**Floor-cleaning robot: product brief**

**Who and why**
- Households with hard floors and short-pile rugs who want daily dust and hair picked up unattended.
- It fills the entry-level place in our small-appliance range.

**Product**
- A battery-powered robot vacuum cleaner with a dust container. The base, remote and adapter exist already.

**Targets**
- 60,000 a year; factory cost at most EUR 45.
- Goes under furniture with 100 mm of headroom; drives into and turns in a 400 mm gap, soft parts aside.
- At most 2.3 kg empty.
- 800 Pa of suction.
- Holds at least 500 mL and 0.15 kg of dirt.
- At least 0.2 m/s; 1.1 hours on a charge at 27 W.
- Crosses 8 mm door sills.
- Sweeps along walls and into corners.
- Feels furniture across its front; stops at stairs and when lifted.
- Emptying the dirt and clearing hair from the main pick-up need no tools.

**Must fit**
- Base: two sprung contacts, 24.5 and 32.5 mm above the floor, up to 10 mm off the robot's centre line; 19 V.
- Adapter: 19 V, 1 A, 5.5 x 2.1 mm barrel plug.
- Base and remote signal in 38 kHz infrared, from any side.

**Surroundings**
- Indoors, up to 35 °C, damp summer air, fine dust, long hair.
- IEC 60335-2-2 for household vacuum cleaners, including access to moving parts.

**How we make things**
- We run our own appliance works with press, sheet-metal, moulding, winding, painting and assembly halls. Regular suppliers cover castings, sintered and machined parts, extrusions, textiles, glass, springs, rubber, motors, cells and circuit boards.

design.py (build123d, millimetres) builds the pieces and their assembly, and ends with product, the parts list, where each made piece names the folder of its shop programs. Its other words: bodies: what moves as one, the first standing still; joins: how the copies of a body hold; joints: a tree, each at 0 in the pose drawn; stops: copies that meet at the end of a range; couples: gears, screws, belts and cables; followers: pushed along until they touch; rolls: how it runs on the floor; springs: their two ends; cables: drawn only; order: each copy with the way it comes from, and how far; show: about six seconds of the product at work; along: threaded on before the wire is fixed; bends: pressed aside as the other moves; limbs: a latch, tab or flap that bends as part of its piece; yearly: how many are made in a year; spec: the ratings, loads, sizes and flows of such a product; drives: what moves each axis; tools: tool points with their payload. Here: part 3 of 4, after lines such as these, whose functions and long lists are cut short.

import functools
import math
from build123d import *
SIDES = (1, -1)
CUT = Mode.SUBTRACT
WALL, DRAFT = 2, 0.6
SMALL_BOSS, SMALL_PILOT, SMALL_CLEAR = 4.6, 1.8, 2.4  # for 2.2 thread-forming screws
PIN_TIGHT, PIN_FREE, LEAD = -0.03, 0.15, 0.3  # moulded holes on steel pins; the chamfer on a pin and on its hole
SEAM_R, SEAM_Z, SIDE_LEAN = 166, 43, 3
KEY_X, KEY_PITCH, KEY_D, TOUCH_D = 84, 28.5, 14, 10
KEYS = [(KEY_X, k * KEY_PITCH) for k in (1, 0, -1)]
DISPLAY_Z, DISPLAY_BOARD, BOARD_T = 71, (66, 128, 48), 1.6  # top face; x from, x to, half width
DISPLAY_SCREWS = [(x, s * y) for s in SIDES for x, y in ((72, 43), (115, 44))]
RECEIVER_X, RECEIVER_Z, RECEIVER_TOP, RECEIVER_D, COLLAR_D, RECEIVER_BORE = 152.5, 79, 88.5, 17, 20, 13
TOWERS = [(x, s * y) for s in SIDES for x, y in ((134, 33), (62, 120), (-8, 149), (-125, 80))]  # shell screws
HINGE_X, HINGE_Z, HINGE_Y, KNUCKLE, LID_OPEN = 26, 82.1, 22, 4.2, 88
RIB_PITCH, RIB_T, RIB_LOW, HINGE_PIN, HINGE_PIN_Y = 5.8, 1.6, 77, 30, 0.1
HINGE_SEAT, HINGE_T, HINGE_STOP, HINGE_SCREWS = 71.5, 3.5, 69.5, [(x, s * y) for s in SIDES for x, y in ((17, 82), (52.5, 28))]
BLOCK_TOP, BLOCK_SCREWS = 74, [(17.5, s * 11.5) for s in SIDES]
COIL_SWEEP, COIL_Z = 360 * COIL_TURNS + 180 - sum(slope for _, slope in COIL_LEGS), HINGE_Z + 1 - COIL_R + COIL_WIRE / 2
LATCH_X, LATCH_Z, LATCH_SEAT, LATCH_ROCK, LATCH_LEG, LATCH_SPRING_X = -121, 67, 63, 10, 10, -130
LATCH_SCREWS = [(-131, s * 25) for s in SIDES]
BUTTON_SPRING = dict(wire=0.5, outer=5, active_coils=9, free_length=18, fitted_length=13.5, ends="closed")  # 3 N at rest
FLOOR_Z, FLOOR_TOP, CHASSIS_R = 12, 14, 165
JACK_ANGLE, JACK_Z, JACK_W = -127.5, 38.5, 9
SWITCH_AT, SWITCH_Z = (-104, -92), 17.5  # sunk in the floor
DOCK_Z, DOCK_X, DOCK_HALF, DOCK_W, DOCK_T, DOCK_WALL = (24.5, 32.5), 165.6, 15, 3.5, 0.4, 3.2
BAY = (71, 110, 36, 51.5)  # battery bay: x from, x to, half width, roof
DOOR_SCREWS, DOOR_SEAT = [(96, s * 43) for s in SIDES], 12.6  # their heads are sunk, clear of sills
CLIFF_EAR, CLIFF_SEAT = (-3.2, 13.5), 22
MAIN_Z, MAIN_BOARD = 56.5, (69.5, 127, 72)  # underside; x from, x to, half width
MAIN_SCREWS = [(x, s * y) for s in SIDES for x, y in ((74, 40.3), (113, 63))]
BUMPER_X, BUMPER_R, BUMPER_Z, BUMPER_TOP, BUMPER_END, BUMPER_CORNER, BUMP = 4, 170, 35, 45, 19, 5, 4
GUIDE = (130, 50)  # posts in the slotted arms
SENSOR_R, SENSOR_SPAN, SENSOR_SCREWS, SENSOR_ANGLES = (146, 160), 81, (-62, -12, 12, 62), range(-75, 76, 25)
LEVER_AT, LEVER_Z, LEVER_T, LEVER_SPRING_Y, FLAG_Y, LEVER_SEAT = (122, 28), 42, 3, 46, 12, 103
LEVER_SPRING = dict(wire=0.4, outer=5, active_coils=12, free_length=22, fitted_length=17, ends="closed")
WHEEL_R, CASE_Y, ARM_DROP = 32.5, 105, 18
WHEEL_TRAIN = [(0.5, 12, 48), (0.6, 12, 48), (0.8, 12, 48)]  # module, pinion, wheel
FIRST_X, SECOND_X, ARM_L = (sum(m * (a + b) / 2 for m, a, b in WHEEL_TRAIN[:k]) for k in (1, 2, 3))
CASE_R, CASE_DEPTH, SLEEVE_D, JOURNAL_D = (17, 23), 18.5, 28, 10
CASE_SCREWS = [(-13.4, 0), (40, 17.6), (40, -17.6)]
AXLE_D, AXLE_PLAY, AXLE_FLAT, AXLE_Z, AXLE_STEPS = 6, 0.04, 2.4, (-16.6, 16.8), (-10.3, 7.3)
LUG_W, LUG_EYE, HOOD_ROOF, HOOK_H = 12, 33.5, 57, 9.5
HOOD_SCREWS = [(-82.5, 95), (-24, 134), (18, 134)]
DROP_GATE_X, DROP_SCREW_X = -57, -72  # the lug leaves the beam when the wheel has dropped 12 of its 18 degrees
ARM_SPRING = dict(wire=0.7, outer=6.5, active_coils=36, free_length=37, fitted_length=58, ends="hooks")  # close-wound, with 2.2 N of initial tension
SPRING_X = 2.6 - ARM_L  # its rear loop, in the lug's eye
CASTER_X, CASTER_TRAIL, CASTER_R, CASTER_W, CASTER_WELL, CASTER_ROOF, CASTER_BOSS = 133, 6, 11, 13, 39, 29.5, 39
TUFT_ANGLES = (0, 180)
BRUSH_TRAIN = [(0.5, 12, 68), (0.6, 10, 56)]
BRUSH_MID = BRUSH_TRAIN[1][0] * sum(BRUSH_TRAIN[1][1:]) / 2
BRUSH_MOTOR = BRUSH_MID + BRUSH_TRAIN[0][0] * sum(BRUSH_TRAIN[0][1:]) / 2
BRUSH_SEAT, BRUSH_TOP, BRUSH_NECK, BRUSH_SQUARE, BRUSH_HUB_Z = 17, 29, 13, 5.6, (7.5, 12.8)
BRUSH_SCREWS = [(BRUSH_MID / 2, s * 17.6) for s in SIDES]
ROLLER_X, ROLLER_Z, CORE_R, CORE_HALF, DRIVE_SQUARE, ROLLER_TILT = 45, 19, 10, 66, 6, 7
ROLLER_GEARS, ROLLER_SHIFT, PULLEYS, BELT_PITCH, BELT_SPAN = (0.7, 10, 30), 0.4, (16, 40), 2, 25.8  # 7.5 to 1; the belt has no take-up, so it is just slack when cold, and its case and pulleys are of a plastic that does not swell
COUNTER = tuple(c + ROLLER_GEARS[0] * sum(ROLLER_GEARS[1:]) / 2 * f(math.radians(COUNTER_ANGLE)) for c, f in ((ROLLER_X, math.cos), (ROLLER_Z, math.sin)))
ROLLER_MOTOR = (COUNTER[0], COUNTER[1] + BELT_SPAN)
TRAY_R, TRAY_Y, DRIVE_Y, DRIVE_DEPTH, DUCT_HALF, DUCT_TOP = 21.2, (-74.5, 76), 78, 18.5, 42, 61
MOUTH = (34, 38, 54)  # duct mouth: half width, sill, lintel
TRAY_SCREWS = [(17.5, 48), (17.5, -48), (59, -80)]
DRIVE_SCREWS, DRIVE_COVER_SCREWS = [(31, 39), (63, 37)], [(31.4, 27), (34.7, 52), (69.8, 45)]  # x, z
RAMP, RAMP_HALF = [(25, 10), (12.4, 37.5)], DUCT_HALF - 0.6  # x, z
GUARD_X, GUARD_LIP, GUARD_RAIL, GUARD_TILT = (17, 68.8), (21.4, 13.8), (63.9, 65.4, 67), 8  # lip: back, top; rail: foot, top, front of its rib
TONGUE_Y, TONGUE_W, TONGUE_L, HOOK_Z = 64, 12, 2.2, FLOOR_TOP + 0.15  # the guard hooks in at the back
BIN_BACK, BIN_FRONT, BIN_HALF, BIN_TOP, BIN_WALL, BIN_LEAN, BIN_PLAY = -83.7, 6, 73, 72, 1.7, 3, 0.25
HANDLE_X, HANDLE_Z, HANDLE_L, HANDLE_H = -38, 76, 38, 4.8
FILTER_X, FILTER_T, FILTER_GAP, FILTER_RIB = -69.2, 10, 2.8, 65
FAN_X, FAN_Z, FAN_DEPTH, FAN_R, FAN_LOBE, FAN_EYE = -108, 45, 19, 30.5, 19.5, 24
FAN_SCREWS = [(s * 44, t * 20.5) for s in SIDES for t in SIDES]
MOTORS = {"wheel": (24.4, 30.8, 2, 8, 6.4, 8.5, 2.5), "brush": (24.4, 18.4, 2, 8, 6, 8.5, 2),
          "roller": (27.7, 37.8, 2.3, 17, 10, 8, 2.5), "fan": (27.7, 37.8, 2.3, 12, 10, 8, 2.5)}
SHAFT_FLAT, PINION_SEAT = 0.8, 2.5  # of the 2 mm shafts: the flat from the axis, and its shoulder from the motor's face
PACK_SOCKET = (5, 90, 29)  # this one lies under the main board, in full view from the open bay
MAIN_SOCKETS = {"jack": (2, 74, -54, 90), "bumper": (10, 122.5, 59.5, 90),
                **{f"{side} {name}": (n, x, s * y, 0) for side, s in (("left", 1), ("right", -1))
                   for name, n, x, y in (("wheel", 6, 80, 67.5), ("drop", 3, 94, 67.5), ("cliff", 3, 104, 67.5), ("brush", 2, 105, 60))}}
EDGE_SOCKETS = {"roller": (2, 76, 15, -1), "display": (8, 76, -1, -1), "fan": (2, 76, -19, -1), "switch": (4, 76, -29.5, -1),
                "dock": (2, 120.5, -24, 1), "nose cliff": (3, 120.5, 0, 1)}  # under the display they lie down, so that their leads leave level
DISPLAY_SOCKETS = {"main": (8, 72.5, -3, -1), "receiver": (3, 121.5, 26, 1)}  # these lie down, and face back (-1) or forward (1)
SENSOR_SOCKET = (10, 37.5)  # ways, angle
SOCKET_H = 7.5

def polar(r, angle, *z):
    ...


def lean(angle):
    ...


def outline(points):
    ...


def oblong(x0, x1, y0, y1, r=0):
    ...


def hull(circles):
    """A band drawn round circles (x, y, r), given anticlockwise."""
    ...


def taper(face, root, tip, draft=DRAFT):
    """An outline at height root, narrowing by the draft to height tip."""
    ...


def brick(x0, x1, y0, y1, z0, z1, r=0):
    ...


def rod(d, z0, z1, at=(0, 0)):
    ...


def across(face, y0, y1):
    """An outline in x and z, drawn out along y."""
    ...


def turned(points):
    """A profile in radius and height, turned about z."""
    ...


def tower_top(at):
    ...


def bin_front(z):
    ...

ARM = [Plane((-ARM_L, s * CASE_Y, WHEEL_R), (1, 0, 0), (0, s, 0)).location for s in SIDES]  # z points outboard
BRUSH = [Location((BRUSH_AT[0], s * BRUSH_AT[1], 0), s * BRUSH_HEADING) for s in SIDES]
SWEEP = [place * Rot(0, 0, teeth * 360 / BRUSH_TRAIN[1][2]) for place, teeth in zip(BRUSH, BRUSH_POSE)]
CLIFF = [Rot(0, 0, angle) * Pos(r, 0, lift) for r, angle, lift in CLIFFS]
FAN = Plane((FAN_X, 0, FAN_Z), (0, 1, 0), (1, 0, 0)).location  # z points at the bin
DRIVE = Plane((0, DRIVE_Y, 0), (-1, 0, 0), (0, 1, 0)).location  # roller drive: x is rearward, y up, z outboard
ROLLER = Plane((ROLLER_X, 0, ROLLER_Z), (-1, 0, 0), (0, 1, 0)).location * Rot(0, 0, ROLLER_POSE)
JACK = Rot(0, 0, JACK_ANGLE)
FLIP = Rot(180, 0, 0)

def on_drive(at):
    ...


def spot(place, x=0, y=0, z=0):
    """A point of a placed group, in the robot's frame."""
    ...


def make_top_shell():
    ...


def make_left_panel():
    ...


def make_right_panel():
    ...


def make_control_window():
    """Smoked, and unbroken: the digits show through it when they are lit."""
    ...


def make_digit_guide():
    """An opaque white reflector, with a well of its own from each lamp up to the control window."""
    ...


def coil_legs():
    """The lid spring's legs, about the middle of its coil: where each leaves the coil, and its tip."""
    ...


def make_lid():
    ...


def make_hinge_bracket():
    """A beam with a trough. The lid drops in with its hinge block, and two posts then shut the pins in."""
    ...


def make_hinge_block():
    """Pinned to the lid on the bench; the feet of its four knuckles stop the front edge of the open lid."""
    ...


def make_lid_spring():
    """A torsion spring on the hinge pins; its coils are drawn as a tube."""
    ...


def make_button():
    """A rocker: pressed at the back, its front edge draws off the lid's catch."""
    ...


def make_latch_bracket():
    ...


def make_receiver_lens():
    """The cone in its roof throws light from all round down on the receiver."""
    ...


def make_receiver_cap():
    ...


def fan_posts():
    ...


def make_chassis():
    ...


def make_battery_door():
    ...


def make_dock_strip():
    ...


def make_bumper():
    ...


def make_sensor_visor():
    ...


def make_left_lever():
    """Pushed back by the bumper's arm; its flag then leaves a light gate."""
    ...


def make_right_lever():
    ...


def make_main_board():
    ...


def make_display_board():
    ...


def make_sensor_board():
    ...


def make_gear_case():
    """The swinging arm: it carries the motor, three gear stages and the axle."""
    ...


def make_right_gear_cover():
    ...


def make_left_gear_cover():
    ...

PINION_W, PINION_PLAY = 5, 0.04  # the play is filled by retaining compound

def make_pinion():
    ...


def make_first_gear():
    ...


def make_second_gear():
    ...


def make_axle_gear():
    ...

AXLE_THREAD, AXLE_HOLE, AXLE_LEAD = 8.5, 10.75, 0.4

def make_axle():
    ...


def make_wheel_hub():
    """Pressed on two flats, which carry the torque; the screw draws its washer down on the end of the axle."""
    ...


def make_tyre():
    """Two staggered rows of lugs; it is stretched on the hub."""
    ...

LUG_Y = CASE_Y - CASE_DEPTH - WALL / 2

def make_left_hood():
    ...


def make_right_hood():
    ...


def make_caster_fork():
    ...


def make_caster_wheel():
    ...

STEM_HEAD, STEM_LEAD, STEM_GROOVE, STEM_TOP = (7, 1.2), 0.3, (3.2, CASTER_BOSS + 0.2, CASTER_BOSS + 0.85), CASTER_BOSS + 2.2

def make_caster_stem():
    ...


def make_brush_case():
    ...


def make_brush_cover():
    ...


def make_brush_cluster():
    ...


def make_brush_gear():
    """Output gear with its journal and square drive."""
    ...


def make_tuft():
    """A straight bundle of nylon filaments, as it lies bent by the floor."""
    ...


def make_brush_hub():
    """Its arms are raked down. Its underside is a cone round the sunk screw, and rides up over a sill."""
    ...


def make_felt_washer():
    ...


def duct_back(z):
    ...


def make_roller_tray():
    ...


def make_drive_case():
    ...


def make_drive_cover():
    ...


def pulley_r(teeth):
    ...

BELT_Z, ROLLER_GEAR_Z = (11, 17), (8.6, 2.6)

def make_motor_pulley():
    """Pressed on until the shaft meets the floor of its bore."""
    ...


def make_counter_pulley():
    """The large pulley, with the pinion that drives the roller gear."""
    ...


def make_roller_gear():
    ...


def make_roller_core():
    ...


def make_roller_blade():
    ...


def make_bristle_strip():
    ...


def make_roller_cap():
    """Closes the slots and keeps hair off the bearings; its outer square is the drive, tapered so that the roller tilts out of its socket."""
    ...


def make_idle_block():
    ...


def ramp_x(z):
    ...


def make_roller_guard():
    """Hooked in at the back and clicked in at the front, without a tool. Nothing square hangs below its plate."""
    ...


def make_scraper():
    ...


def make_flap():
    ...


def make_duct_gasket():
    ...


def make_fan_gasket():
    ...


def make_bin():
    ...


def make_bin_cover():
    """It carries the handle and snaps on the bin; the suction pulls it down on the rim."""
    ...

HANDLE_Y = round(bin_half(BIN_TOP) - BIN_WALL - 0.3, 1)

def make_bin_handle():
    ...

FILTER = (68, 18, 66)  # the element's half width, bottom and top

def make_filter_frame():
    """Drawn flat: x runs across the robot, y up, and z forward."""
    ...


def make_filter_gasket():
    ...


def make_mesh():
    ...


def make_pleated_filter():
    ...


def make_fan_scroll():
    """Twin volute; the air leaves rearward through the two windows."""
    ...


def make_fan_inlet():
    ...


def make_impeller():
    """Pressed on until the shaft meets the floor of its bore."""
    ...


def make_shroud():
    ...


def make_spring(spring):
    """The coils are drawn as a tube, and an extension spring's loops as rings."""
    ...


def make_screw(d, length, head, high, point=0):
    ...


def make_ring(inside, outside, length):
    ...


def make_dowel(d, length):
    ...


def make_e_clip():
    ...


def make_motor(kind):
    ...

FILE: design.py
def make_shaft(kind):
    with BuildPart() as shaft:
        add(rod(MOTORS[kind][2], -3.9, MOTORS[kind][3]))
        chamfer(shaft.edges().group_by(Axis.Z)[-1], LEAD)
        if kind in ("wheel", "brush"):
            add(brick(SHAFT_FLAT, 2, -2, 2, PINION_SEAT, MOTORS[kind][3]), mode=CUT)
    return shaft.part


def make_belt():
    band = lambda t: taper(hull([(*on_drive(at), pulley_r(n) + t) for at, n in zip((ROLLER_MOTOR, COUNTER), PULLEYS)]), *BELT_Z, 0)
    with BuildPart() as belt:
        add(band(0.7) - band(0))
    return belt.part


def make_grommet():
    with BuildPart() as grommet:
        add(turned([(2, -2.25), (4.5, -2.25), (4.5, -0.75), (3, -0.75), (3, 0.75), (4.5, 0.75), (4.5, 2.25), (2, 2.25)]))
    return grommet.part


def make_battery():
    """Four 18650 cells, two by two, sleeved with their protection board."""
    with BuildPart() as pack:
        add(across(oblong(-18.5, 18.5, 0, 37, 9), -35, 35))
    return pack.part


def make_switch():
    with BuildPart() as switch:
        add([brick(-10.5, 10.5, -7.5, 7.5, 0, 2, 1), brick(-9.5, 9.5, -6.35, 6.35, -11, 0), across(outline([(-8.3, 2), (8.3, 2), (8.3, 5.1), (0, 3.2), (-8.3, 3.1)]), -5, 5),
             *[brick(x - 0.4, x + 0.4, -2.4, 2.4, -17.1, -11) for x in (-3.5, 3.5)]])
        add([across(outline([(s * 9.5, -2.05), (s * 10, -2.05), (s * 9.5, -6)]), -2, 2) for s in SIDES])  # its snap arms
    return switch.part


def make_jack():
    """Barrel socket for a 5.5 x 2.1 plug; its grooved body slides into a notch."""
    half, r = JACK_W / 2, CHASSIS_R
    hole = lambda d, x: Solid.make_cylinder(d / 2, 15, Plane((x, 0, JACK_Z), z_dir=(1, 0, 0)))
    with BuildPart() as jack:
        add([brick(r - 13, r + 1, -half, half, JACK_Z - half, SEAM_Z), *[brick(x, x + 1, -half - 1.5, half + 1.5, JACK_Z - half - 1, SEAM_Z) for x in (r - 2.8, r + 0.7)]])
        add(hole(6.2, r - 8) - (hole(2, r - 8) & brick(0, r - 0.5, -5, 5, 0, 60)), mode=CUT)
    return jack.part


def make_cliff_sensor():
    with BuildPart() as sensor:
        add([brick(-3.5, 3.5, -8, 8, FLOOR_TOP, CLIFF_SEAT + 3), taper(hull([(*CLIFF_EAR, 3), (0, 4, 3)]), CLIFF_SEAT, CLIFF_SEAT + 1.5, 0),
             *[rod(4, FLOOR_Z + 0.5, FLOOR_TOP, (0, s * 3.5)) for s in SIDES]])
        add(rod(SMALL_CLEAR, 0, 30, CLIFF_EAR), mode=CUT)
    return sensor.part


def make_bump_gate():
    with BuildPart() as gate:
        add(brick(-3, 3, -6.5, 6.5, -10, 0) - brick(-3, 3, -2.5, 2.5, -10, -3))
    return gate.part


def make_drop_gate():
    with BuildPart() as gate:
        add([brick(-11, 2.5, -6, 6, 0, 4) - brick(-6.8, 3, -1.8, 1.8, 0, 4), brick(DROP_SCREW_X - DROP_GATE_X - 3, -10, -7, 7, 0, 1.5, 1)])
        add([rod(SMALL_CLEAR, 0, 2, (DROP_SCREW_X - DROP_GATE_X, s * 4)) for s in SIDES], mode=CUT)
    return gate.part


def make_eye():
    """Infrared receiver on a round carrier."""
    with BuildPart() as eye:
        add([rod(9.5, 0, 1.2), brick(-2.5, 2.5, -3, 3, 1.2, 3.2), rod(3.5, 3.2, 4)])
    return eye.part


def make_socket(ways):
    """JST PH socket."""  # the loom's plug is drawn in one with it
    half = ways + 0.95
    with BuildPart() as socket:
        add([brick(-half, half, -2.25, 2.25, 0, 6), brick(0.4 - half, half - 0.4, -1.6, 1.6, 6, SOCKET_H)])
        add(brick(1.5 - half, half - 1.5, -2.25, -1.7, 2, 6), mode=CUT)  # keyway
    return socket.part


def axis_y(x, y, z):
    """A place whose z points along the robot's +y."""
    return Plane((x, y, z), (1, 0, 0), (0, 1, 0)).location


def facing(x, y, z, way):
    """A place whose z points along way, with its y upward."""
    return Plane((x, y, z), Vector(0, 0, 1).cross(Vector(*way)), way).location


def sensor_socket():
    return Pos(BUMPER_X, 0, BUMPER_TOP + BOARD_T) * Rot(0, 0, SENSOR_SOCKET[1]) * Pos(sum(SENSOR_R) / 2, 0, 0) * Rot(0, 0, 90)


def pack_socket():
    return facing(*PACK_SOCKET[1:], MAIN_Z - 2.25, (0, -1, 0))


def socket_places():
    """Every socket by its name: board, ways and place."""
    top = MAIN_Z + BOARD_T
    return {**{name: ("Main board-1", n, Location((x, y, top), turn)) for name, (n, x, y, turn) in MAIN_SOCKETS.items()},
            **{name: (board_name, n, facing(x, y, z + 2.25, (way, 0, 0)))
               for board_name, z, lying in (("Main board-1", top, EDGE_SOCKETS), ("Display board-1", DISPLAY_Z, DISPLAY_SOCKETS)) for name, (n, x, y, way) in lying.items()},
            "battery": ("Main board-1", PACK_SOCKET[0], pack_socket()), "sensors": ("Sensor board-1", SENSOR_SOCKET[0], sensor_socket())}


def sockets(ways):
    """The sockets with so many ways: board and place."""
    return [(board_name, place) for board_name, n, place in socket_places().values() if n == ways]


SOCKET_WAYS = (2, 3, 4, 5, 6, 8, 10)
BACKWARD = (-1, 0, lean(BIN_LEAN))
FLAP_Z, FLAP_ROOT, SCRAPER_TOP = 48.5, 7, GUARD_LIP[1] - 0.5
FILTER_AT = facing(FILTER_X, 0, FLOOR_TOP + BIN_WALL + FILTER_T * lean(DRAFT), (1, 0, lean(DRAFT))) * Pos(0, -FLOOR_TOP - BIN_WALL, 0)  # it leans with the bin's back wall
FLAP_AT = facing(bin_front(FLAP_Z) - BIN_WALL, 0, FLAP_Z, BACKWARD)
RAMP_WAY = (Vector(RAMP[0][0], 0, RAMP[0][1]) - Vector(RAMP[1][0], 0, RAMP[1][1])).normalized()
SCRAPER_AT = Plane((ramp_x(SCRAPER_TOP), 0, SCRAPER_TOP), (0, -1, 0), RAMP_WAY.cross(Vector(0, 1, 0))).location
IDLE_AT = axis_y(ROLLER_X, TRAY_Y[0], ROLLER_Z) * FLIP
SPRING_Z, POST_TOP, WASHER_T = WHEEL_R + LUG_EYE, BUMPER_TOP + 0.2, 0.8
PIVOTS = [(x, s * y) for x, y in (GUIDE, LEVER_AT) for s in SIDES]

if __name__ == "__main__":
    here = Location()
    big_screw, short_screw, long_screw = make_screw(2.9, 9.5, 5.5, 2.4, 2.3), make_screw(2.2, 6.5, 4.2, 1.8, 1.7), make_screw(2.2, 9.5, 4.2, 1.8, 1.7)
    motor_screw, brush_motor_screw, wheel_screw = make_screw(2.5, 5, 5, 2.1), make_screw(2, 5, 4, 1.6), make_screw(3, 8, 5.6, 2.4)
    washer, large_washer = make_ring(3.2, 7, 0.5), make_ring(3.2, 9, WASHER_T)
    assembly = Compound(children=[
        here * make_chassis(),  # Chassis-1
        here * make_top_shell(),  # Top shell-1
        here * make_left_panel(),  # Left panel-1
        here * make_right_panel(),  # Right panel-1
        here * make_control_window(),  # Control window-1
        here * make_digit_guide(),  # Digit light guide-1
        here * make_lid(),  # Lid-1
        here * make_hinge_bracket(),  # Hinge bracket-1
        here * make_hinge_block(),  # Hinge block-1
        *[Pos(*at, HINGE_SEAT - HINGE_T) * FLIP * long_screw for at in BLOCK_SCREWS],  # Block screw
        *[axis_y(HINGE_X, s * (HINGE_PIN_Y + HINGE_PIN / 2) - HINGE_PIN / 2, HINGE_Z) * make_dowel(2, HINGE_PIN) for s in SIDES],  # Hinge pin
        Pos(HINGE_X, 0, COIL_Z) * make_lid_spring(),  # Lid spring-1
        *[Pos(*at, HINGE_SEAT - HINGE_T) * FLIP * long_screw for at in HINGE_SCREWS],  # Hinge screw
        here * make_button(),  # Button-1
        here * make_latch_bracket(),  # Latch bracket-1
        axis_y(LATCH_X, -14, LATCH_Z) * make_dowel(2, 28),  # Latch pin-1
        Pos(LATCH_SPRING_X, 0, LATCH_SEAT) * make_spring(BUTTON_SPRING),  # Button spring-1

        *[Pos(*at, LATCH_SEAT - WALL) * FLIP * short_screw for at in LATCH_SCREWS],  # Latch screw
        Pos(RECEIVER_X, 0, RECEIVER_Z) * make_receiver_lens(),  # Receiver lens-1
        Pos(RECEIVER_X, 0, RECEIVER_TOP) * make_receiver_cap(),  # Receiver cap-1
        Pos(RECEIVER_X, 0, RECEIVER_Z - 2) * make_eye(),  # Infrared receiver-1
        Pos(0, 0, DISPLAY_Z - BOARD_T) * make_display_board(),  # Display board-1
        *[Pos(*at, DISPLAY_Z) * rod(TOUCH_D, 0, 11.5) for at in KEYS],  # Touch pad
        *[Pos(*at, DISPLAY_Z - BOARD_T) * FLIP * short_screw for at in DISPLAY_SCREWS],  # Display screw
        *[Pos(*at, tower_top(at) - WALL) * FLIP * big_screw for at in TOWERS],  # Shell screw

        Pos(0, 0, MAIN_Z) * make_main_board(),  # Main board-1
        *[Pos(*at, MAIN_Z + BOARD_T) * big_screw for at in MAIN_SCREWS],  # Board screw
        *[Pos(LEVER_AT[0], s * FLAG_Y, MAIN_Z) * make_bump_gate() for s in SIDES],  # Bump gate
        *[place * make_socket(2) for *_, place in sockets(2)],  # Socket PH2
        *[place * make_socket(3) for *_, place in sockets(3)],  # Socket PH3
        *[place * make_socket(4) for *_, place in sockets(4)],  # Socket PH4
        *[place * make_socket(5) for *_, place in sockets(5)],  # Socket PH5
        *[place * make_socket(6) for *_, place in sockets(6)],  # Socket PH6
        *[place * make_socket(8) for *_, place in sockets(8)],  # Socket PH8
        *[place * make_socket(10) for *_, place in sockets(10)],  # Socket PH10
        Pos((BAY[0] + BAY[1]) / 2, 0, FLOOR_TOP + 0.3) * make_battery(),  # Battery-1
        here * make_battery_door(),  # Battery door-1
        *[Pos(*at, DOOR_SEAT) * FLIP * big_screw for at in DOOR_SCREWS],  # Door screw
        Pos(*SWITCH_AT, SWITCH_Z) * FLIP * make_switch(),  # Power switch-1
        JACK * make_jack(),  # Charging socket-1
        *[Pos(DOCK_X, 0, z) * make_dock_strip() for z in DOCK_Z],  # Docking strip
        *[place * make_cliff_sensor() for place in CLIFF],  # Cliff sensor
        *[place * Pos(*CLIFF_EAR, CLIFF_SEAT + 1.5) * short_screw for place in CLIFF],  # Cliff screw

        Pos(BUMPER_X, 0, 0) * make_bumper(),  # Bumper-1
        Pos(BUMPER_X, 0, 0) * make_sensor_visor(),  # Sensor visor-1
        Pos(BUMPER_X, 0, BUMPER_TOP) * make_sensor_board(),  # Sensor board-1
        *[Pos(BUMPER_X, 0, 0) * Pos(*polar(sum(SENSOR_R) / 2, a, BUMPER_TOP + BOARD_T)) * short_screw for a in SENSOR_SCREWS],  # Sensor screw
        Pos(*LEVER_AT, LEVER_Z) * make_left_lever(),  # Left lever-1
        Pos(LEVER_AT[0], -LEVER_AT[1], LEVER_Z) * make_right_lever(),  # Right lever-1
        *[facing(LEVER_SEAT, s * LEVER_SPRING_Y, LEVER_Z + LEVER_T / 2, (1, 0, 0)) * make_spring(LEVER_SPRING) for s in SIDES],  # Lever spring
        *[Pos(*at, POST_TOP) * large_washer for at in PIVOTS],  # Post washer
        *[Pos(*at, POST_TOP + WASHER_T) * big_screw for at in PIVOTS],  # Post screw

        *[arm * make_gear_case() for arm in ARM],  # Gear case
        ARM[0] * make_left_gear_cover(),  # Left gear cover-1
        ARM[1] * make_right_gear_cover(),  # Right gear cover-1
        *[arm * Pos(*at, -CASE_DEPTH - WALL) * FLIP * long_screw for arm in ARM for at in CASE_SCREWS],  # Case screw
        *[arm * FLIP * make_motor("wheel") for arm in ARM],  # Wheel motor
        *[arm * FLIP * make_shaft("wheel") for arm in ARM],  # Wheel motor shaft
        *[arm * Pos(0, s * MOTORS["wheel"][5], -WALL) * FLIP * motor_screw for arm in ARM for s in SIDES],  # Wheel motor screw
        *[arm * Pos(0, 0, -PINION_SEAT - PINION_W) * make_pinion() for arm in ARM],  # Pinion
        *[arm * Pos(FIRST_X, 0, 0) * make_first_gear() for arm in ARM],  # First gear
        *[arm * Pos(SECOND_X, 0, 0) * make_second_gear() for arm in ARM],  # Second gear
        *[arm * Pos(x, 0, z) * make_dowel(2, 18) for arm in ARM for x, z in ((FIRST_X, -18), (SECOND_X, -19))],  # Gear pin
        *[arm * Pos(ARM_L, 0, 0) * make_axle_gear() for arm in ARM],  # Axle gear
        *[arm * Pos(ARM_L, 0, 0) * make_axle() for arm in ARM],  # Axle
        *[arm * Pos(ARM_L, 0, z) * make_ring(AXLE_D + 0.02, 10, 6) for arm in ARM for z in (-10, 1)],  # Axle bush
        *[arm * Pos(ARM_L, 0, 0) * make_wheel_hub() for arm in ARM],  # Wheel hub
        *[arm * Pos(ARM_L, 0, 0) * make_tyre() for arm in ARM],  # Tyre
        *[arm * Pos(ARM_L, 0, AXLE_Z[1]) * washer for arm in ARM],  # Wheel washer
        *[arm * Pos(ARM_L, 0, AXLE_Z[1] + 0.5) * wheel_screw for arm in ARM],  # Wheel screw
        here * make_left_hood(),  # Left hood-1
        here * make_right_hood(),  # Right hood-1
        *[Pos(x, s * y, WHEEL_R + WALL) * big_screw for s in SIDES for x, y in HOOD_SCREWS],  # Hood screw
        *[facing(SPRING_X, s * LUG_Y, SPRING_Z, (1, 0, 0)) * make_spring(ARM_SPRING) for s in SIDES],  # Arm spring
        *[Pos(DROP_GATE_X, s * LUG_Y, HOOD_ROOF + WALL) * make_drop_gate() for s in SIDES],  # Drop gate
        *[Pos(DROP_SCREW_X, s * (LUG_Y + 4), HOOD_ROOF + WALL + 1.5) * short_screw for s in SIDES],  # Gate screw

        Pos(CASTER_X, 0, 0) * make_caster_fork(),  # Caster fork-1
        Pos(CASTER_X, 0, 0) * make_caster_stem(),  # Caster stem-1
        Pos(CASTER_X, 0, STEM_GROOVE[1] + 0.02) * make_e_clip(),  # Caster clip-1
        axis_y(CASTER_X - CASTER_TRAIL, 0, CASTER_R) * make_caster_wheel(),  # Caster wheel-1
        axis_y(CASTER_X - CASTER_TRAIL, -9, CASTER_R) * make_dowel(3, 18),  # Caster axle-1

        *[place * make_brush_case() for place in BRUSH],  # Brush case
        *[place * make_brush_cover() for place in BRUSH],  # Brush cover
        *[place * Pos(*at, BRUSH_TOP + WALL) * short_screw for place in BRUSH for at in BRUSH_SCREWS],  # Brush cover screw
        *[place * Pos(*at, FLOOR_Z) * FLIP * long_screw for place in BRUSH for at in BRUSH_SCREWS],  # Brush case screw
        *[place * Pos(BRUSH_MOTOR, 0, BRUSH_TOP + WALL) * FLIP * make_motor("brush") for place in BRUSH],  # Brush motor
        *[place * Pos(BRUSH_MOTOR, 0, BRUSH_TOP + WALL) * FLIP * make_shaft("brush") for place in BRUSH],  # Brush motor shaft
        *[place * Pos(BRUSH_MOTOR, s * MOTORS["brush"][5], BRUSH_TOP) * FLIP * brush_motor_screw for place in BRUSH for s in SIDES],  # Brush motor screw
        *[place * Pos(BRUSH_MOTOR, 0, BRUSH_TOP + WALL - PINION_SEAT - PINION_W) * make_pinion() for place in BRUSH],  # Pinion
        *[place * Pos(BRUSH_MID, 0, 0) * make_brush_cluster() for place in BRUSH],  # Brush cluster
        *[place * Pos(BRUSH_MID, 0, BRUSH_SEAT) * make_dowel(2, 14) for place in BRUSH],  # Brush pin
        *[place * make_brush_gear() for place in SWEEP],  # Brush gear
        *[place * Pos(0, 0, BRUSH_HUB_Z[1] - 0.1) * make_felt_washer() for place in BRUSH],  # Felt washer
        *[place * make_brush_hub() for place in SWEEP],  # Brush hub
        *[place * Rot(0, 0, a) * make_tuft() for place in SWEEP for a in TUFT_ANGLES],  # Bristle tuft
        *[place * Pos(0, 0, BRUSH_HUB_Z[0]) * FLIP * short_screw for place in SWEEP],  # Brush screw

        here * make_roller_tray(),  # Roller tray-1
        *[Pos(*at, FLOOR_Z) * FLIP * big_screw for at in TRAY_SCREWS],  # Tray screw
        DRIVE * make_drive_case(),  # Drive case-1
        *[DRIVE * Pos(*on_drive(at), WALL) * short_screw for at in DRIVE_SCREWS],  # Drive screw
        DRIVE * make_drive_cover(),  # Drive cover-1
        *[DRIVE * Pos(*on_drive(at), DRIVE_DEPTH + WALL) * long_screw for at in DRIVE_COVER_SCREWS],  # Drive cover screw
        DRIVE * Pos(*on_drive(ROLLER_MOTOR), 0) * make_motor("roller"),  # Roller motor-1
        DRIVE * Pos(*on_drive(ROLLER_MOTOR), 0) * make_shaft("roller"),  # Roller motor shaft-1
        *[DRIVE * Pos(*on_drive(ROLLER_MOTOR), WALL) * Pos(0, s * MOTORS["roller"][5], 0) * motor_screw for s in SIDES],  # Roller motor screw
        DRIVE * Pos(*on_drive(ROLLER_MOTOR), 0) * make_motor_pulley(),  # Motor pulley-1
        DRIVE * make_belt(),  # Belt-1
        DRIVE * Pos(*on_drive(COUNTER), 0) * make_counter_pulley(),  # Counter pulley-1
        DRIVE * Pos(*on_drive(COUNTER), 0) * make_dowel(3, 20),  # Counter pin-1
        DRIVE * Pos(-ROLLER_X, ROLLER_Z, 0) * make_roller_gear(),  # Roller gear-1
        ROLLER * make_roller_core(),  # Roller core-1
        *[ROLLER * Rot(0, 0, a) * make_bristle_strip() for a in (0, 180)],  # Bristle strip
        *[ROLLER * Rot(0, 0, a) * make_roller_blade() for a in (90, 270)],  # Roller blade
        *[ROLLER * end * Pos(0, 0, CORE_HALF) * make_roller_cap() for end in (here, FLIP)],  # Roller cap
        ROLLER * Pos(0, 0, -80) * make_dowel(3, 18),  # Roller pin-1
        IDLE_AT * make_idle_block(),  # Idle block-1
        IDLE_AT * make_ring(3.04, 6, 4),  # Idle bush-1
        here * make_roller_guard(),  # Roller guard-1
        SCRAPER_AT * make_scraper(),  # Scraper-1
        facing(duct_back(sum(MOUTH[1:]) / 2), 0, sum(MOUTH[1:]) / 2, BACKWARD) * make_duct_gasket(),  # Duct gasket-1

        here * make_bin(),  # Bin-1
        here * make_bin_cover(),  # Bin cover-1
        Pos(HANDLE_X, 0, HANDLE_Z) * make_bin_handle(),  # Bin handle-1
        *[axis_y(HANDLE_X, s * (HANDLE_Y - 0.4) - 4, HANDLE_Z) * make_dowel(2, 8) for s in SIDES],  # Handle pin
        FLAP_AT * make_flap(),  # Check flap-1
        FILTER_AT * make_filter_frame(),  # Filter frame-1
        FILTER_AT * Pos(0, 0, -1.8) * make_mesh(),  # Filter mesh-1
        FILTER_AT * Pos(0, 0, -9.8) * make_pleated_filter(),  # Pleated filter-1
        FILTER_AT * Pos(0, sum(FILTER[1:]) / 2, -FILTER_T) * FLIP * make_filter_gasket(),  # Filter gasket-1

        FAN * make_fan_scroll(),  # Fan scroll-1
        FAN * make_fan_inlet(),  # Fan inlet-1
        *[FAN * Pos(*at, FAN_DEPTH + WALL) * short_screw for at in FAN_SCREWS],  # Inlet screw
        FAN * make_motor("fan"),  # Fan motor-1
        FAN * make_shaft("fan"),  # Fan motor shaft-1
        *[FAN * Pos(0, s * MOTORS["fan"][5], WALL) * motor_screw for s in SIDES],  # Fan motor screw
        FAN * make_impeller(),  # Impeller-1
        FAN * make_shroud(),  # Impeller shroud-1
        FAN * Pos(0, 0, FAN_DEPTH + 3) * make_fan_gasket(),  # Fan gasket-1
        *[Pos(*at, z) * make_grommet() for at, z in fan_posts()],  # Fan grommet
        *[Pos(*at, z + 2) * washer for at, z in fan_posts()],  # Fan washer
        *[Pos(*at, z + 2.5) * long_screw for at, z in fan_posts()],  # Fan screw
    ])


# ---------------------------------------------------------------- the product
UP, DOWN, FORE, AFT, LEFT, RIGHT = [0, 0, 1], [0, 0, -1], [1, 0, 0], [-1, 0, 0], [0, 1, 0], [0, -1, 0]
HANDS = [("left", 1, 0), ("right", -1, 1)]  # name, sign of y, place in the pairs
SILVER, BLACK, GLOSS, WHITE, GREY = "#b4b6ba paint", "#202022 plastic", "#0a0a0b plastic", "#e8e6dc plastic", "#77797c plastic"
POM = "acetal (POM)"
CORES = ["red", "black", "yellow", "blue", "white", "green", "orange", "grey", "brown", "purple"]
PACK_CORES = ["black", "black", "yellow", "red", "red"]  # from pin 5 to pin 1: minus, thermistor, plus


def copies(name, count, k=0):
    """The k-th set of count copies."""
    return [f"{name}-{k * count + n + 1}" for n in range(count)]


def one(name, k=0):
    return f"{name}-{k + 1}"


def put(what, way=None, travel=None, **more):
    return {"put": what if isinstance(what, list) else [what], **({"from": way, "travel": travel} if way else {}), **more}


def made(material, finish, *names, **more):
    return {name: {"folder": name.lower().replace(" ", "_"), "material": material, "finish": finish, **more} for name in names}


def bought(what, *names, **more):
    return {name: {"bought": what, **more} for name in names}


def motor(name, kind, what, grams):
    *_, offset, thread = MOTORS[kind]
    threads = [{"male": False, "d": thread, "pitch": {2: 0.4, 2.5: 0.45}[thread], "from": [0, s * offset, 0], "to": [0, s * offset, -3.5]} for s in SIDES]
    return {**bought(what, name, material="steel", finish="zinc steel", grams=grams, threads=threads), **bought(what, name + " shaft", material="steel", finish="steel", grams=0.4)}


def hinge(name, on, at, axis, span=None, **more):
    return {"name": name, "type": "hinge", "on": on, "moves": name, "at": list(at), "axis": axis, **({"range": span} if span else {}), **more}


def mesh(follows, drive, ratio, *pair):
    return {"follows": follows, "drive": drive, "ratio": ratio, "between": list(pair)}


def wire(d, colour, held):
    """One core through points (body, place)."""
    line = [Vector(*p) for _, p in held]
    ways = [((b - p).normalized() if b != p else Vector()) + ((p - a).normalized() if a != p else Vector()) for a, p, b in zip([line[0], *line], line, [*line[1:], line[-1]])]
    return {"d": d, "finish": colour + " plastic", "through": [[on, [round(v, 2) for v in p], [round(v, 2) for v in way.normalized()]] for (on, p), way in zip(held, ways)]}


def loom(d, start, way, ends, on="body", colours=CORES):
    """A bundle of cores: each leaves its pin, follows the way and ends on its terminal, on the body named."""
    line, cores = [Vector(*start[0]), *[Vector(*p) for p in way], Vector(*ends[0])], []
    for k, (first, last) in enumerate(zip(start, ends)):
        aside, lift = polar(d / 2 / math.sin(math.pi / len(start)), 360 * k / len(start))
        frames = [Plane(p, Vector(0, 0, 1).cross(b - a), b - a) for a, p, b in zip(line, line[1:], line[2:])]
        cores.append(wire(d, colours[k], [("body", first), *[("body", frame.from_local_coords((aside, lift))) for frame in frames], (on, last)]))
    return cores


def row(place, count, pitch=2):
    return [spot(place, (k - (count - 1) / 2) * pitch) for k in range(count)]


def plug(name):
    """Where the cores leave a plug."""
    _, ways, place = socket_places()[name]
    return row(place * Pos(0, 0, SOCKET_H), ways)


def tags(place, kind):
    """A motor's terminals, the marked one first: with plus on it, the shaft turns anticlockwise, seen from its end."""
    can, length, *_ = MOTORS[kind]
    return row(place * Pos(0, 0, -length - 3), 2, 2 * can / 3)


def sided(s, *points):
    return [(x, s * y, z) for x, y, z in points]


pieces = {
    **made("ABS", BLACK, "Chassis", "Battery door", "Latch bracket", "Left hood", "Right hood", "Gear case", "Left gear cover", "Right gear cover", "Wheel hub",
           "Brush cover", "Roller tray", "Drive cover", "Roller guard", "Roller core", "Filter frame", "Fan scroll", "Fan inlet"),
    **made("PA6-GF30", BLACK, "Hinge bracket", "Hinge block", "Bin handle"),
    **made("ABS", SILVER, "Top shell", "Bumper"),
    **made("ABS", GLOSS, "Left panel", "Right panel", "Receiver cap"),
    **made("PC", "#1b1b1c plastic", "Lid"), **made("ABS", "#38383a plastic", "Button"),
    **made("PC", GLOSS, "Control window", "Sensor visor"),  # smoked and infrared-passing grades
    **made("PC", "clear", "Receiver lens"),
    **made("ABS", "clear", "Bin", "Bin cover"),  # the clear grade is MABS
    **made("ABS", WHITE, "Impeller", "Impeller shroud", "Digit light guide"),
    **made(POM, WHITE, "Left lever", "Right lever", "Second gear", "Brush gear", "Motor pulley", "Counter pulley", "Roller cap", "Idle block", "Caster wheel"),
    **made(POM, BLACK, "Caster fork", "Drive case"), **made("PA6", WHITE, "First gear", "Axle gear", "Brush cluster", "Roller gear"), **made("PA6", BLACK, "Brush hub", "Brush case"),
    **made("TPE", "black rubber", "Tyre"), **made("TPE", GREY, "Roller blade"),
    **made("rubber EPDM", "black rubber", "Scraper", "Duct gasket", "Filter gasket", "Fan gasket"), **made("rubber NR", "black rubber", "Check flap"),
    **made("felt", "grey felt", "Felt washer"),
    **made("brass C360", "brass", "Pinion"), **made("brass C260", "nickel", "Docking strip", set=True),
    **made("free-cutting steel 11SMnPb30", "steel", "Axle", threads=[{"male": False, "d": 3, "pitch": 0.5, "from": [0, 0, AXLE_Z[1]], "to": [0, 0, AXLE_Z[1] - AXLE_THREAD]}]),
    **made("cold-heading steel C10C", "zinc steel", "Caster stem"),
    **made("stainless steel 304", "stainless steel", "Button spring", "Lever spring"), **made("stainless spring steel 301", "stainless steel", "Lid spring"), **made("spring steel", "zinc steel", "Arm spring"),
    **made("FR4", "green", "Main board", "Display board", "Sensor board"),

    **motor("Wheel motor", "wheel", "brushed DC motor 370 with D-shaft and Hall encoder, 12 V, 5600 rpm, 2.5 mN m, 2 W", 55),
    **motor("Brush motor", "brush", "brushed DC motor 310 with D-shaft, 12 V, 5800 rpm, 1 mN m, 0.8 W", 29),
    **motor("Roller motor", "roller", "brushed DC motor 385 with long knurled shaft, 12 V, 9500 rpm, 8 mN m, 7 W", 75),
    **motor("Fan motor", "fan", "brushed DC motor 385 with knurled shaft, 12 V, 17500 rpm, 7 mN m, 11 W", 75),  # knurls on shafts and pins are drawn plain
    **bought("lithium-ion battery pack 4S 18650, 14.4 V 3200 mAh, with protection board and thermistor", "Battery", material="lithium cells", finish="blue plastic", grams=204),
    **bought("rocker switch 21 x 15, snap-in, 1-pole, 6 A", "Power switch", material="pa66", finish=BLACK, grams=3.7),
    **bought("DC barrel socket 5.5 x 2.1, slide-in, 24 V 2.5 A", "Charging socket", material="pbt", finish=GLOSS, grams=2),
    **bought("infrared reflective cliff sensor module, 5 V", "Cliff sensor", material="PC", finish=GLOSS, grams=2),
    **bought("slotted photo-interrupter ITR9608, 5 V", "Bump gate", material="PC", finish=BLACK, grams=0.7),
    **bought("slotted photo-interrupter module with lead, 5 V", "Drop gate", material="PC", finish=BLACK, grams=1),
    **bought("infrared receiver module 38 kHz with lead, 5 V", "Infrared receiver", material="epoxy", finish=GLOSS, grams=0.6),
    **bought("conductive foam touch electrode, 10 across", "Touch pad", material="foam", finish="grey foam", grams=0.2),  # 15 high when free, and drawn squeezed
    **{f"Socket PH{n}": {"bought": f"JST PH {n}-way socket with plug, 2 A a pin", "material": "pa66", "finish": WHITE, "grams": 0.1 * n + 0.1} for n in SOCKET_WAYS},
    **bought("timing belt round-tooth 2 mm, 6 wide, endless, 110 long, 55 teeth", "Belt", material="rubber", finish="black rubber", grams=0.9, flexible=True),
    **bought("sintered bronze bush 6 x 10 x 6", "Axle bush", material="sintered bronze", finish="bronze", grams=2),
    **bought("sintered bronze bush 3 x 6 x 4", "Idle bush", material="sintered bronze", finish="bronze", grams=0.6),
    **bought("anti-vibration mounting grommet 9 x 4.5, groove 6, bore 4", "Fan grommet", material="rubber", finish="black rubber", grams=0.2),
    **bought("bundle of nylon bristles, 0.15 mm filament", "Bristle tuft", material="nylon bristles", finish=GLOSS, grams=0.25, flexible=True),
    **bought("strip brush, nylon bristles, 132 long", "Bristle strip", material="nylon bristles", finish=BLACK, grams=2.5, flexible=True),
    **bought("nylon filter mesh, 0.2 mm openings", "Filter mesh", material="fabric", finish="white fabric", grams=0.6),
    **bought("pleated HEPA filter element 136 x 48 x 8", "Pleated filter", material="filter paper", finish="white paper", grams=7),
    **bought("large washer ISO 7093, 3.2 x 9 x 0.8", "Post washer", material="steel", finish="zinc steel", grams=0.35),
    **bought("ISO7089 M3", "Wheel washer", "Fan washer"), **bought("DIN6799 3.2", "Caster clip"),
    **bought("TAPPING 2.9x9.5", "Shell screw", "Board screw", "Door screw", "Post screw", "Hood screw", "Tray screw"),
    **bought("TAPPING 2.2x6.5", "Latch screw", "Display screw", "Cliff screw", "Sensor screw", "Gate screw", "Brush cover screw", "Brush screw", "Drive screw", "Inlet screw"),
    **bought("TAPPING 2.2x9.5", "Hinge screw", "Block screw", "Case screw", "Brush case screw", "Drive cover screw", "Fan screw"),
    # the machine screws come with a locking patch
    **bought("ISO7045 M2.5x5", "Wheel motor screw", "Roller motor screw", "Fan motor screw"), **bought("ISO7045 M2x5", "Brush motor screw"), **bought("ISO7045 M3x8", "Wheel screw"),
    **bought(f"steel pin 2 x {HINGE_PIN}, plain", "Hinge pin", material="steel", finish="steel"),
    **{name: {"bought": f"steel pin {size}, knurled where it is pressed in", "material": "steel", "finish": "steel"}
       for name, size in (("Handle pin", "2 x 8"), ("Brush pin", "2 x 14"), ("Gear pin", "2 x 18"), ("Latch pin", "2 x 28"),
                          ("Caster axle", "3 x 18"), ("Roller pin", "3 x 18"), ("Counter pin", "3 x 20"))},
}

on_board = [(f"Socket PH{n}-{k + 1}", board_name) for n in SOCKET_WAYS for k, (board_name, *_) in enumerate(sockets(n))]
sockets_of = lambda name: [copy for copy, board_name in on_board if board_name == name]
bodies = {
    "body": ["Chassis-1"],
    "lid": ["Lid-1"], "button": ["Button-1"],
    "bin": ["Bin-1", "Bin cover-1", "Check flap-1", "Filter frame-1", "Filter mesh-1", "Pleated filter-1", "Filter gasket-1"], "handle": ["Bin handle-1", *copies("Handle pin", 2)],
    "bumper": ["Bumper-1", "Sensor visor-1", "Sensor board-1", *copies("Sensor screw", 4), *sockets_of("Sensor board-1")],
    "caster": ["Caster fork-1", "Caster stem-1", "Caster clip-1", "Caster axle-1"], "caster wheel": ["Caster wheel-1"],
    "roller": ["Roller core-1", *copies("Bristle strip", 2), *copies("Roller blade", 2), *copies("Roller cap", 2), "Roller pin-1", "Roller gear-1"],  # the gear stays in its case when the roller is taken out
    "counter": ["Counter pulley-1"], "roller rotor": ["Roller motor shaft-1", "Motor pulley-1"],
    "fan": ["Fan motor shaft-1", "Impeller-1", "Impeller shroud-1"],
}
joints = [
    hinge("button", "body", (LATCH_X, 0, LATCH_Z), RIGHT, [0, LATCH_ROCK]),
    hinge("lid", "body", (HINGE_X, 0, HINGE_Z), LEFT, [0, LID_OPEN], after={"button": LATCH_ROCK}, holds_by=["Button-1", "Lid-1"]),
    {"name": "bin", "type": "slide", "on": "body", "moves": "bin", "at": [HANDLE_X, 0, FLOOR_TOP], "axis": UP, "range": [0, 80], "comes_out": True, "holds_by": "hand", "after": {"button": LATCH_ROCK, "lid": LID_OPEN}},
    hinge("handle", "bin", (HANDLE_X, 0, HANDLE_Z), RIGHT, [0, 180], after={"button": LATCH_ROCK, "lid": LID_OPEN}, holds_by="hand"),
    {"name": "bumper", "type": "slide", "on": "body", "moves": "bumper", "at": [GUIDE[0], 0, BUMPER_TOP], "axis": AFT, "range": [0, BUMP]},  # a blow on one side also turns it about the other post
    hinge("caster", "body", (CASTER_X, 0, CASTER_ROOF), UP), hinge("caster wheel", "caster", (CASTER_X - CASTER_TRAIL, 0, CASTER_R), LEFT),
    hinge("roller", "body", (ROLLER_X, 0, ROLLER_Z), LEFT), hinge("counter", "body", (COUNTER[0], DRIVE_Y, COUNTER[1]), LEFT),
    hinge("roller rotor", "body", (ROLLER_MOTOR[0], DRIVE_Y, ROLLER_MOTOR[1]), LEFT), hinge("fan", "body", (FAN_X, 0, FAN_Z), FORE),
]
couples = [mesh("counter", "roller", -ROLLER_GEARS[2] / ROLLER_GEARS[1], "Counter pulley-1", "Roller gear-1"),
           {"follows": "roller rotor", "drive": "counter", "between": ["Motor pulley-1", "Counter pulley-1"], "belt": "Belt-1"}]
drives = [{"joint": "roller", "by": ["Roller motor-1", "Roller motor shaft-1"], "rated": 0.04, "peak": 0.1, "speed": 7600},  # both peaks are what the drivers' 1.85 A give
          {"joint": "fan", "by": ["Fan motor-1", "Fan motor shaft-1"], "rated": 0.007, "peak": 0.012, "speed": 90000}]
stops = [{"joint": "button", "at": at, "between": ["Button-1", "Latch bracket-1"]} for at in (0, LATCH_ROCK)]
stops += [{"joint": "lid", "at": 0, "between": ["Lid-1", "Top shell-1"]}, {"joint": "lid", "at": LID_OPEN, "between": ["Lid-1", "Hinge block-1"]},
          {"joint": "bin", "at": 0, "between": ["Bin-1", "Chassis-1"]}, *[{"joint": "handle", "at": at, "between": ["Bin handle-1", "Bin cover-1"]} for at in (0, 180)],
          *[{"joint": "bumper", "at": at, "between": ["Bumper-1", "Chassis-1"]} for at in (0, BUMP)]]
springs = [{"copy": "Button spring-1", "from": ["body", [LATCH_SPRING_X, 0, LATCH_SEAT]], "to": ["button", [LATCH_SPRING_X, 0, LATCH_SEAT + BUTTON_SPRING["fitted_length"]]]},
           {"copy": "Lid spring-1", **{end: [on, spot(Pos(HINGE_X, 0, COIL_Z), *tip)] for end, on, (_, tip) in zip(("to", "from"), ("lid", "body"), coil_legs())}}]
followers = []
joins = [  # glue is adhesive film under panels, gaskets and flap, and retaining compound in the pinions
    *[[name, "Top shell-1", "glue"] for name in ("Left panel-1", "Right panel-1", "Control window-1", "Receiver lens-1")],
    ["Digit light guide-1", "Control window-1", "glue"], ["Receiver cap-1", "Receiver lens-1", "glue"], ["Infrared receiver-1", "Receiver lens-1", "glue"],
    *[[pad_name, "Display board-1", "glue"] for pad_name in copies("Touch pad", 3)], *[[copy, board_name, "solder"] for copy, board_name in on_board],
    *[[gate, "Main board-1", "solder"] for gate in copies("Bump gate", 2)], ["Roller guard-1", "Chassis-1", "snap"],
    ["Latch pin-1", "Latch bracket-1", "press"], ["Power switch-1", "Chassis-1", "snap"],
    *[[strip, "Chassis-1", "stake"] for strip in copies("Docking strip", 2)],  # their legs are folded over
    ["Sensor visor-1", "Bumper-1", "glue"], ["Caster stem-1", "Caster fork-1", "press"], ["Caster axle-1", "Caster fork-1", "press"],
    ["Motor pulley-1", "Roller motor shaft-1", "press"], ["Counter pin-1", "Drive case-1", "press"], *[[cap, "Roller core-1", "press"] for cap in copies("Roller cap", 2)],
    ["Roller pin-1", "Roller cap-2", "press"], ["Idle bush-1", "Idle block-1", "press"], ["Scraper-1", "Roller guard-1", "glue"], ["Duct gasket-1", "Roller tray-1", "glue"],
    ["Bin cover-1", "Bin-1", "snap"], ["Check flap-1", "Bin-1", "glue"], *[[pin, "Bin handle-1", "press"] for pin in copies("Handle pin", 2)],
    *[[name, "Filter frame-1", "glue"] for name in ("Filter mesh-1", "Pleated filter-1", "Filter gasket-1")],  # one cartridge, changed as a whole
    ["Impeller-1", "Fan motor shaft-1", "press"], ["Impeller shroud-1", "Impeller-1", "weld"], ["Fan gasket-1", "Fan inlet-1", "glue"],
]
order = [put("Chassis-1"), put(copies("Docking strip", 2), FORE, 20), put("Power switch-1", DOWN, 25), put("Charging socket-1", UP, 20),
         put(copies("Cliff sensor", 3), UP, 40), put(copies("Cliff screw", 3), UP, 40)]

for side, s, k in HANDS:
    out, inward, Side_ = [0, s, 0], [0, -s, 0], side.capitalize()
    arm, wheel, brush, lever = f"{side} arm", f"{side} wheel", f"{side} brush", f"{side} lever"
    case, cover, hood = one("Gear case", k), f"{Side_} gear cover-1", f"{Side_} hood-1"
    pins, bushes, tufts = copies("Gear pin", 2, k), copies("Axle bush", 2, k), copies("Bristle tuft", 2, k)
    wheel_motor, brush_motor = [one("Wheel motor", k), one("Wheel motor shaft", k)], [one("Brush motor", k), one("Brush motor shaft", k)]
    bodies |= {
        arm: [case, cover, wheel_motor[0], *pins, *bushes, *copies("Case screw", 3, k), *copies("Wheel motor screw", 2, k)],
        wheel: [one(name, k) for name in ("Axle gear", "Axle", "Wheel hub", "Tyre", "Wheel washer", "Wheel screw")],
        f"{side} second gear": [one("Second gear", k)], f"{side} first gear": [one("First gear", k)], f"{wheel} rotor": [wheel_motor[1], one("Pinion", k)],
        brush: [one("Brush gear", k), one("Brush hub", k), one("Brush screw", k), *tufts], f"{brush} cluster": [one("Brush cluster", k)], f"{brush} rotor": [brush_motor[1], one("Pinion", k + 2)],
        lever: [f"{Side_} lever-1"]}
    joints += [hinge(arm, "body", spot(ARM[k]), LEFT, [0, ARM_DROP], lifted=True),
               *[hinge(name, arm, spot(ARM[k], x), LEFT) for name, x in ((wheel, ARM_L), (f"{side} second gear", SECOND_X), (f"{side} first gear", FIRST_X), (f"{wheel} rotor", 0))],
               *[hinge(name, "body", spot(BRUSH[k], x, 0, BRUSH_TOP), [0, 0, -s]) for name, x in ((brush, 0), (f"{brush} cluster", BRUSH_MID), (f"{brush} rotor", BRUSH_MOTOR))],
               hinge(lever, "body", (LEVER_AT[0], s * LEVER_AT[1], LEVER_Z), [0, 0, s], [0, 10.6])]
    ratios = [-wheel_teeth / pinion_teeth for _, pinion_teeth, wheel_teeth in WHEEL_TRAIN + BRUSH_TRAIN]
    couples += [mesh(f"{side} second gear", wheel, ratios[2], one("Second gear", k), one("Axle gear", k)),
                mesh(f"{side} first gear", f"{side} second gear", ratios[1], one("First gear", k), one("Second gear", k)),
                mesh(f"{wheel} rotor", f"{side} first gear", ratios[0], one("Pinion", k), one("First gear", k)),
                mesh(f"{brush} cluster", brush, ratios[4], one("Brush cluster", k), one("Brush gear", k)),
                mesh(f"{brush} rotor", f"{brush} cluster", ratios[3], one("Pinion", k + 2), one("Brush cluster", k))]
    drives += [{"joint": wheel, "by": wheel_motor, "rated": 0.11, "peak": 0.5, "speed": 450}, {"joint": brush, "by": brush_motor, "rated": 0.025, "peak": 0.1, "speed": 930}]
    stops += [{"joint": arm, "at": at, "between": [cover, hood]} for at in (0, ARM_DROP)]
    followers.append({"joint": lever, "between": [f"{Side_} lever-1", "Bumper-1"], "toward": -1})
    seat = s * LEVER_SPRING_Y, LEVER_Z + LEVER_T / 2
    springs += [{"copy": one("Arm spring", k), "from": [arm, [SPRING_X, s * LUG_Y, SPRING_Z]], "to": ["body", [SPRING_X + ARM_SPRING["fitted_length"], s * LUG_Y, SPRING_Z]]},
                {"copy": one("Lever spring", k), "from": ["body", [LEVER_SEAT, *seat]], "to": [lever, [LEVER_SEAT + LEVER_SPRING["fitted_length"], *seat]]}]
    joins += [*[[copy, case, "press"] for copy in pins + bushes], [one("Pinion", k), wheel_motor[1], "glue"], *[[one(name, k), one("Axle", k), "press"] for name in ("Axle gear", "Wheel hub")],
              [one("Tyre", k), one("Wheel hub", k), "press"],
              [one("Pinion", k + 2), brush_motor[1], "glue"], [one("Brush pin", k), one("Brush case", k), "press"],
              *[[tuft, one("Brush hub", k), "overmould"] for tuft in tufts]]
    order += [
        {"group": f"{side} axle", "steps": [put(one("Axle", k)), put(one("Axle gear", k), inward, 15)]},
        {"group": f"{side} tyre", "steps": [put(one("Wheel hub", k)), put(one("Tyre", k), out, 25)]},
        {"group": f"{side} module", "steps": [
            put(case), put(bushes[0], inward, 25), put(bushes[1], out, 15), put(pins, inward, 25), put(wheel_motor, out, 20), put(copies("Wheel motor screw", 2, k), inward, 25),
            put(one("Pinion", k), inward, 25), put(one("First gear", k), inward, 25), put(one("Second gear", k), inward, 25), put(f"@{side} axle", inward, 45),
            put(cover, inward, 20), put(copies("Case screw", 3, k), inward, 20), put(f"@{side} tyre", out, 25), put(one("Wheel washer", k), out, 10), put(one("Wheel screw", k), out, 15)]},
        put(f"@{side} module", UP, 80), put(hood, UP, 50), put(copies("Hood screw", 3, k), UP, 50), put(one("Drop gate", k), UP, 20), put(one("Gate screw", k), UP, 20), put(one("Arm spring", k), UP, 20),
        {"group": f"{brush} motor", "steps": [put(one("Brush cover", k)), put(brush_motor, UP, 15), put(copies("Brush motor screw", 2, k), DOWN, 15), put(one("Pinion", k + 2), DOWN, 15)]},
        {"group": f"{brush} drive", "steps": [put(one("Brush case", k)), put(one("Brush pin", k), UP, 20), put(one("Brush gear", k), UP, 25), put(one("Brush cluster", k), UP, 20),
                                              put(f"@{brush} motor", UP, 20), put(copies("Brush cover screw", 2, k), UP, 30)]},
        put(f"@{brush} drive", UP, 70), put(copies("Brush case screw", 2, k), DOWN, 20)]

order += [
    {"group": "roller brush", "steps": [put("Roller core-1"), put(copies("Bristle strip", 2) + copies("Roller blade", 2), LEFT, 140), put("Roller cap-1", LEFT, 15), put("Roller cap-2", RIGHT, 15), put("Roller pin-1", RIGHT, 20)]},
    {"group": "idle end", "steps": [put("Idle block-1"), put("Idle bush-1", LEFT, 10)]},
    {"group": "roller with block", "steps": [put("@roller brush"), put("@idle end", RIGHT, 15)]},
    {"group": "roller unit", "steps": [
        put("Roller tray-1"), put("Duct gasket-1", AFT, 10), put("Drive case-1", LEFT, 20), put(copies("Drive screw", 2), LEFT, 30),
        put(["Roller motor-1", "Roller motor shaft-1"], RIGHT, 20), put(copies("Roller motor screw", 2), LEFT, 25), put("Counter pin-1", LEFT, 25), put("Roller gear-1", LEFT, 35),
        put("Motor pulley-1", LEFT, 20), put("Counter pulley-1", LEFT, 25), put("Belt-1", in_place="wound"), put("Drive cover-1", LEFT, 20), put(copies("Drive cover screw", 3), LEFT, 15)]},
    put("@roller unit", UP, 80), put(copies("Tray screw", 3), DOWN, 20),
    {"group": "fan wheel", "steps": [put("Impeller-1"), put("Impeller shroud-1", FORE, 15)]},
    {"group": "fan unit", "steps": [put("Fan scroll-1"), put(["Fan motor-1", "Fan motor shaft-1"], AFT, 30), put(copies("Fan motor screw", 2), FORE, 25), put("@fan wheel", FORE, 25),
                                    put("Fan inlet-1", FORE, 15), put(copies("Inlet screw", 4), FORE, 15), put("Fan gasket-1", FORE, 10), put(copies("Fan grommet", 3), AFT, 45)]},
    put("@fan unit", UP, 70), put(copies("Fan washer", 3), UP, 60), put(copies("Fan screw", 3), UP, 60),
    {"group": "caster unit", "steps": [put("Caster fork-1"), put("Caster stem-1", DOWN, 40), put("Caster wheel-1", DOWN, 25), put("Caster axle-1", LEFT, 25)]},
    put("@caster unit", DOWN, 45), put("Caster clip-1", AFT, 8),
    {"group": "bumper unit", "steps": [put("Bumper-1"), put("Sensor board-1", UP, 15), put(sockets_of("Sensor board-1"), UP, 15), put(copies("Sensor screw", 4), UP, 15), put("Sensor visor-1", UP, 15)]},
    put("@bumper unit", UP, 50), put(["Left lever-1", "Right lever-1"], UP, 30), put(copies("Lever spring", 2), UP, 30), put(copies("Post washer", 4), UP, 30), put(copies("Post screw", 4), UP, 30),
    {"group": "main board", "steps": [put("Main board-1"), put([*copies("Bump gate", 2), "Socket PH5-1"], DOWN, 10), put([name for name in sockets_of("Main board-1") if name != "Socket PH5-1"], UP, 10)]},
    put("@main board", UP, 30), put(copies("Board screw", 4), UP, 30),
    {"group": "filter", "steps": [put("Filter frame-1"), put("Filter mesh-1", AFT, 15), put("Pleated filter-1", AFT, 15), put("Filter gasket-1", AFT, 10)]},
    {"group": "bin top", "steps": [put("Bin cover-1"), put("Bin handle-1", UP, 15), put("Handle pin-1", LEFT, 12), put("Handle pin-2", RIGHT, 12)]},
    {"group": "dust bin", "steps": [put("Bin-1"), put("Check flap-1", path=[[-10, 0, 0], [0, 0, 45]]), put("@filter", UP, 65), put("@bin top", UP, 25)]},
    put("@dust bin", UP, 70),  # in use it goes in and out under the open lid
    {"group": "window", "steps": [put("Control window-1"), put("Digit light guide-1", DOWN, 10)]},
    {"group": "receiver", "steps": [put("Receiver lens-1"), put("Receiver cap-1", UP, 10), put("Infrared receiver-1", DOWN, 10)]},
    {"group": "display", "steps": [put("Display board-1"), put(sockets_of("Display board-1") + copies("Touch pad", 3), UP, 15)]},
    {"group": "latch", "steps": [put("Latch bracket-1"), put("Button spring-1", UP, 10), put("Button-1", UP, 20), put("Latch pin-1", LEFT, 45)]},
    {"group": "hinged lid", "steps": [put("Lid-1"), put("Lid spring-1", DOWN, 20), put("Hinge block-1", DOWN, 25),  # the lid lies on its back, and the pins slide in by hand
                                      *[put(pin, path=[[0, s * (HINGE_PIN - 1), 0], [0, 0, -20]]) for pin, s in zip(copies("Hinge pin", 2), SIDES)]]},
    {"group": "top", "steps": [
        put("Top shell-1"), put(["Left panel-1", "Right panel-1"], UP, 30), put("@window", UP, 20), put("@receiver", UP, 20), put("@display", DOWN, 60), put(copies("Display screw", 4), DOWN, 50),
        put("Hinge bracket-1", DOWN, 60), put(copies("Hinge screw", 4), DOWN, 50), put("@hinged lid", UP, 30), put(copies("Block screw", 2), DOWN, 50),
        put("@latch", path=[[-1.5, 0, 0], [0, 0, -60]]), put(copies("Latch screw", 2), DOWN, 50)]},
    put("@top", UP, 70), put(copies("Shell screw", 8), DOWN, 70),
    put("@roller with block", turn={"at": [ROLLER_X, CORE_HALF + 3, ROLLER_Z], "axis": FORE, "angle": ROLLER_TILT}, path=[[0, -6, -6 * lean(ROLLER_TILT)], [0, 0, -45]]),
    {"group": "guard", "steps": [put("Roller guard-1"), put("Scraper-1", FORE, 10)]},
    put("@guard", turn={"at": [GUARD_X[0], 0, FLOOR_Z], "axis": LEFT, "angle": GUARD_TILT}, path=[[TONGUE_L - 0.3, 0, 0], [0, 0, -45]]),
    put("Battery-1", DOWN, 50), put("Battery door-1", DOWN, 15), put(copies("Door screw", 2), DOWN, 20), put(copies("Felt washer", 2), DOWN, 10),
    # the tufts lie in the mould, and each hub is moulded round them
    *[step for side, _, k in HANDS for step in ({"group": f"{side} side brush", "steps": [put(copies("Bristle tuft", 2, k)), put(one("Brush hub", k), UP, 10)]}, put(f"@{side} side brush", DOWN, 15))],
    put(copies("Brush screw", 2), DOWN, 15),
]
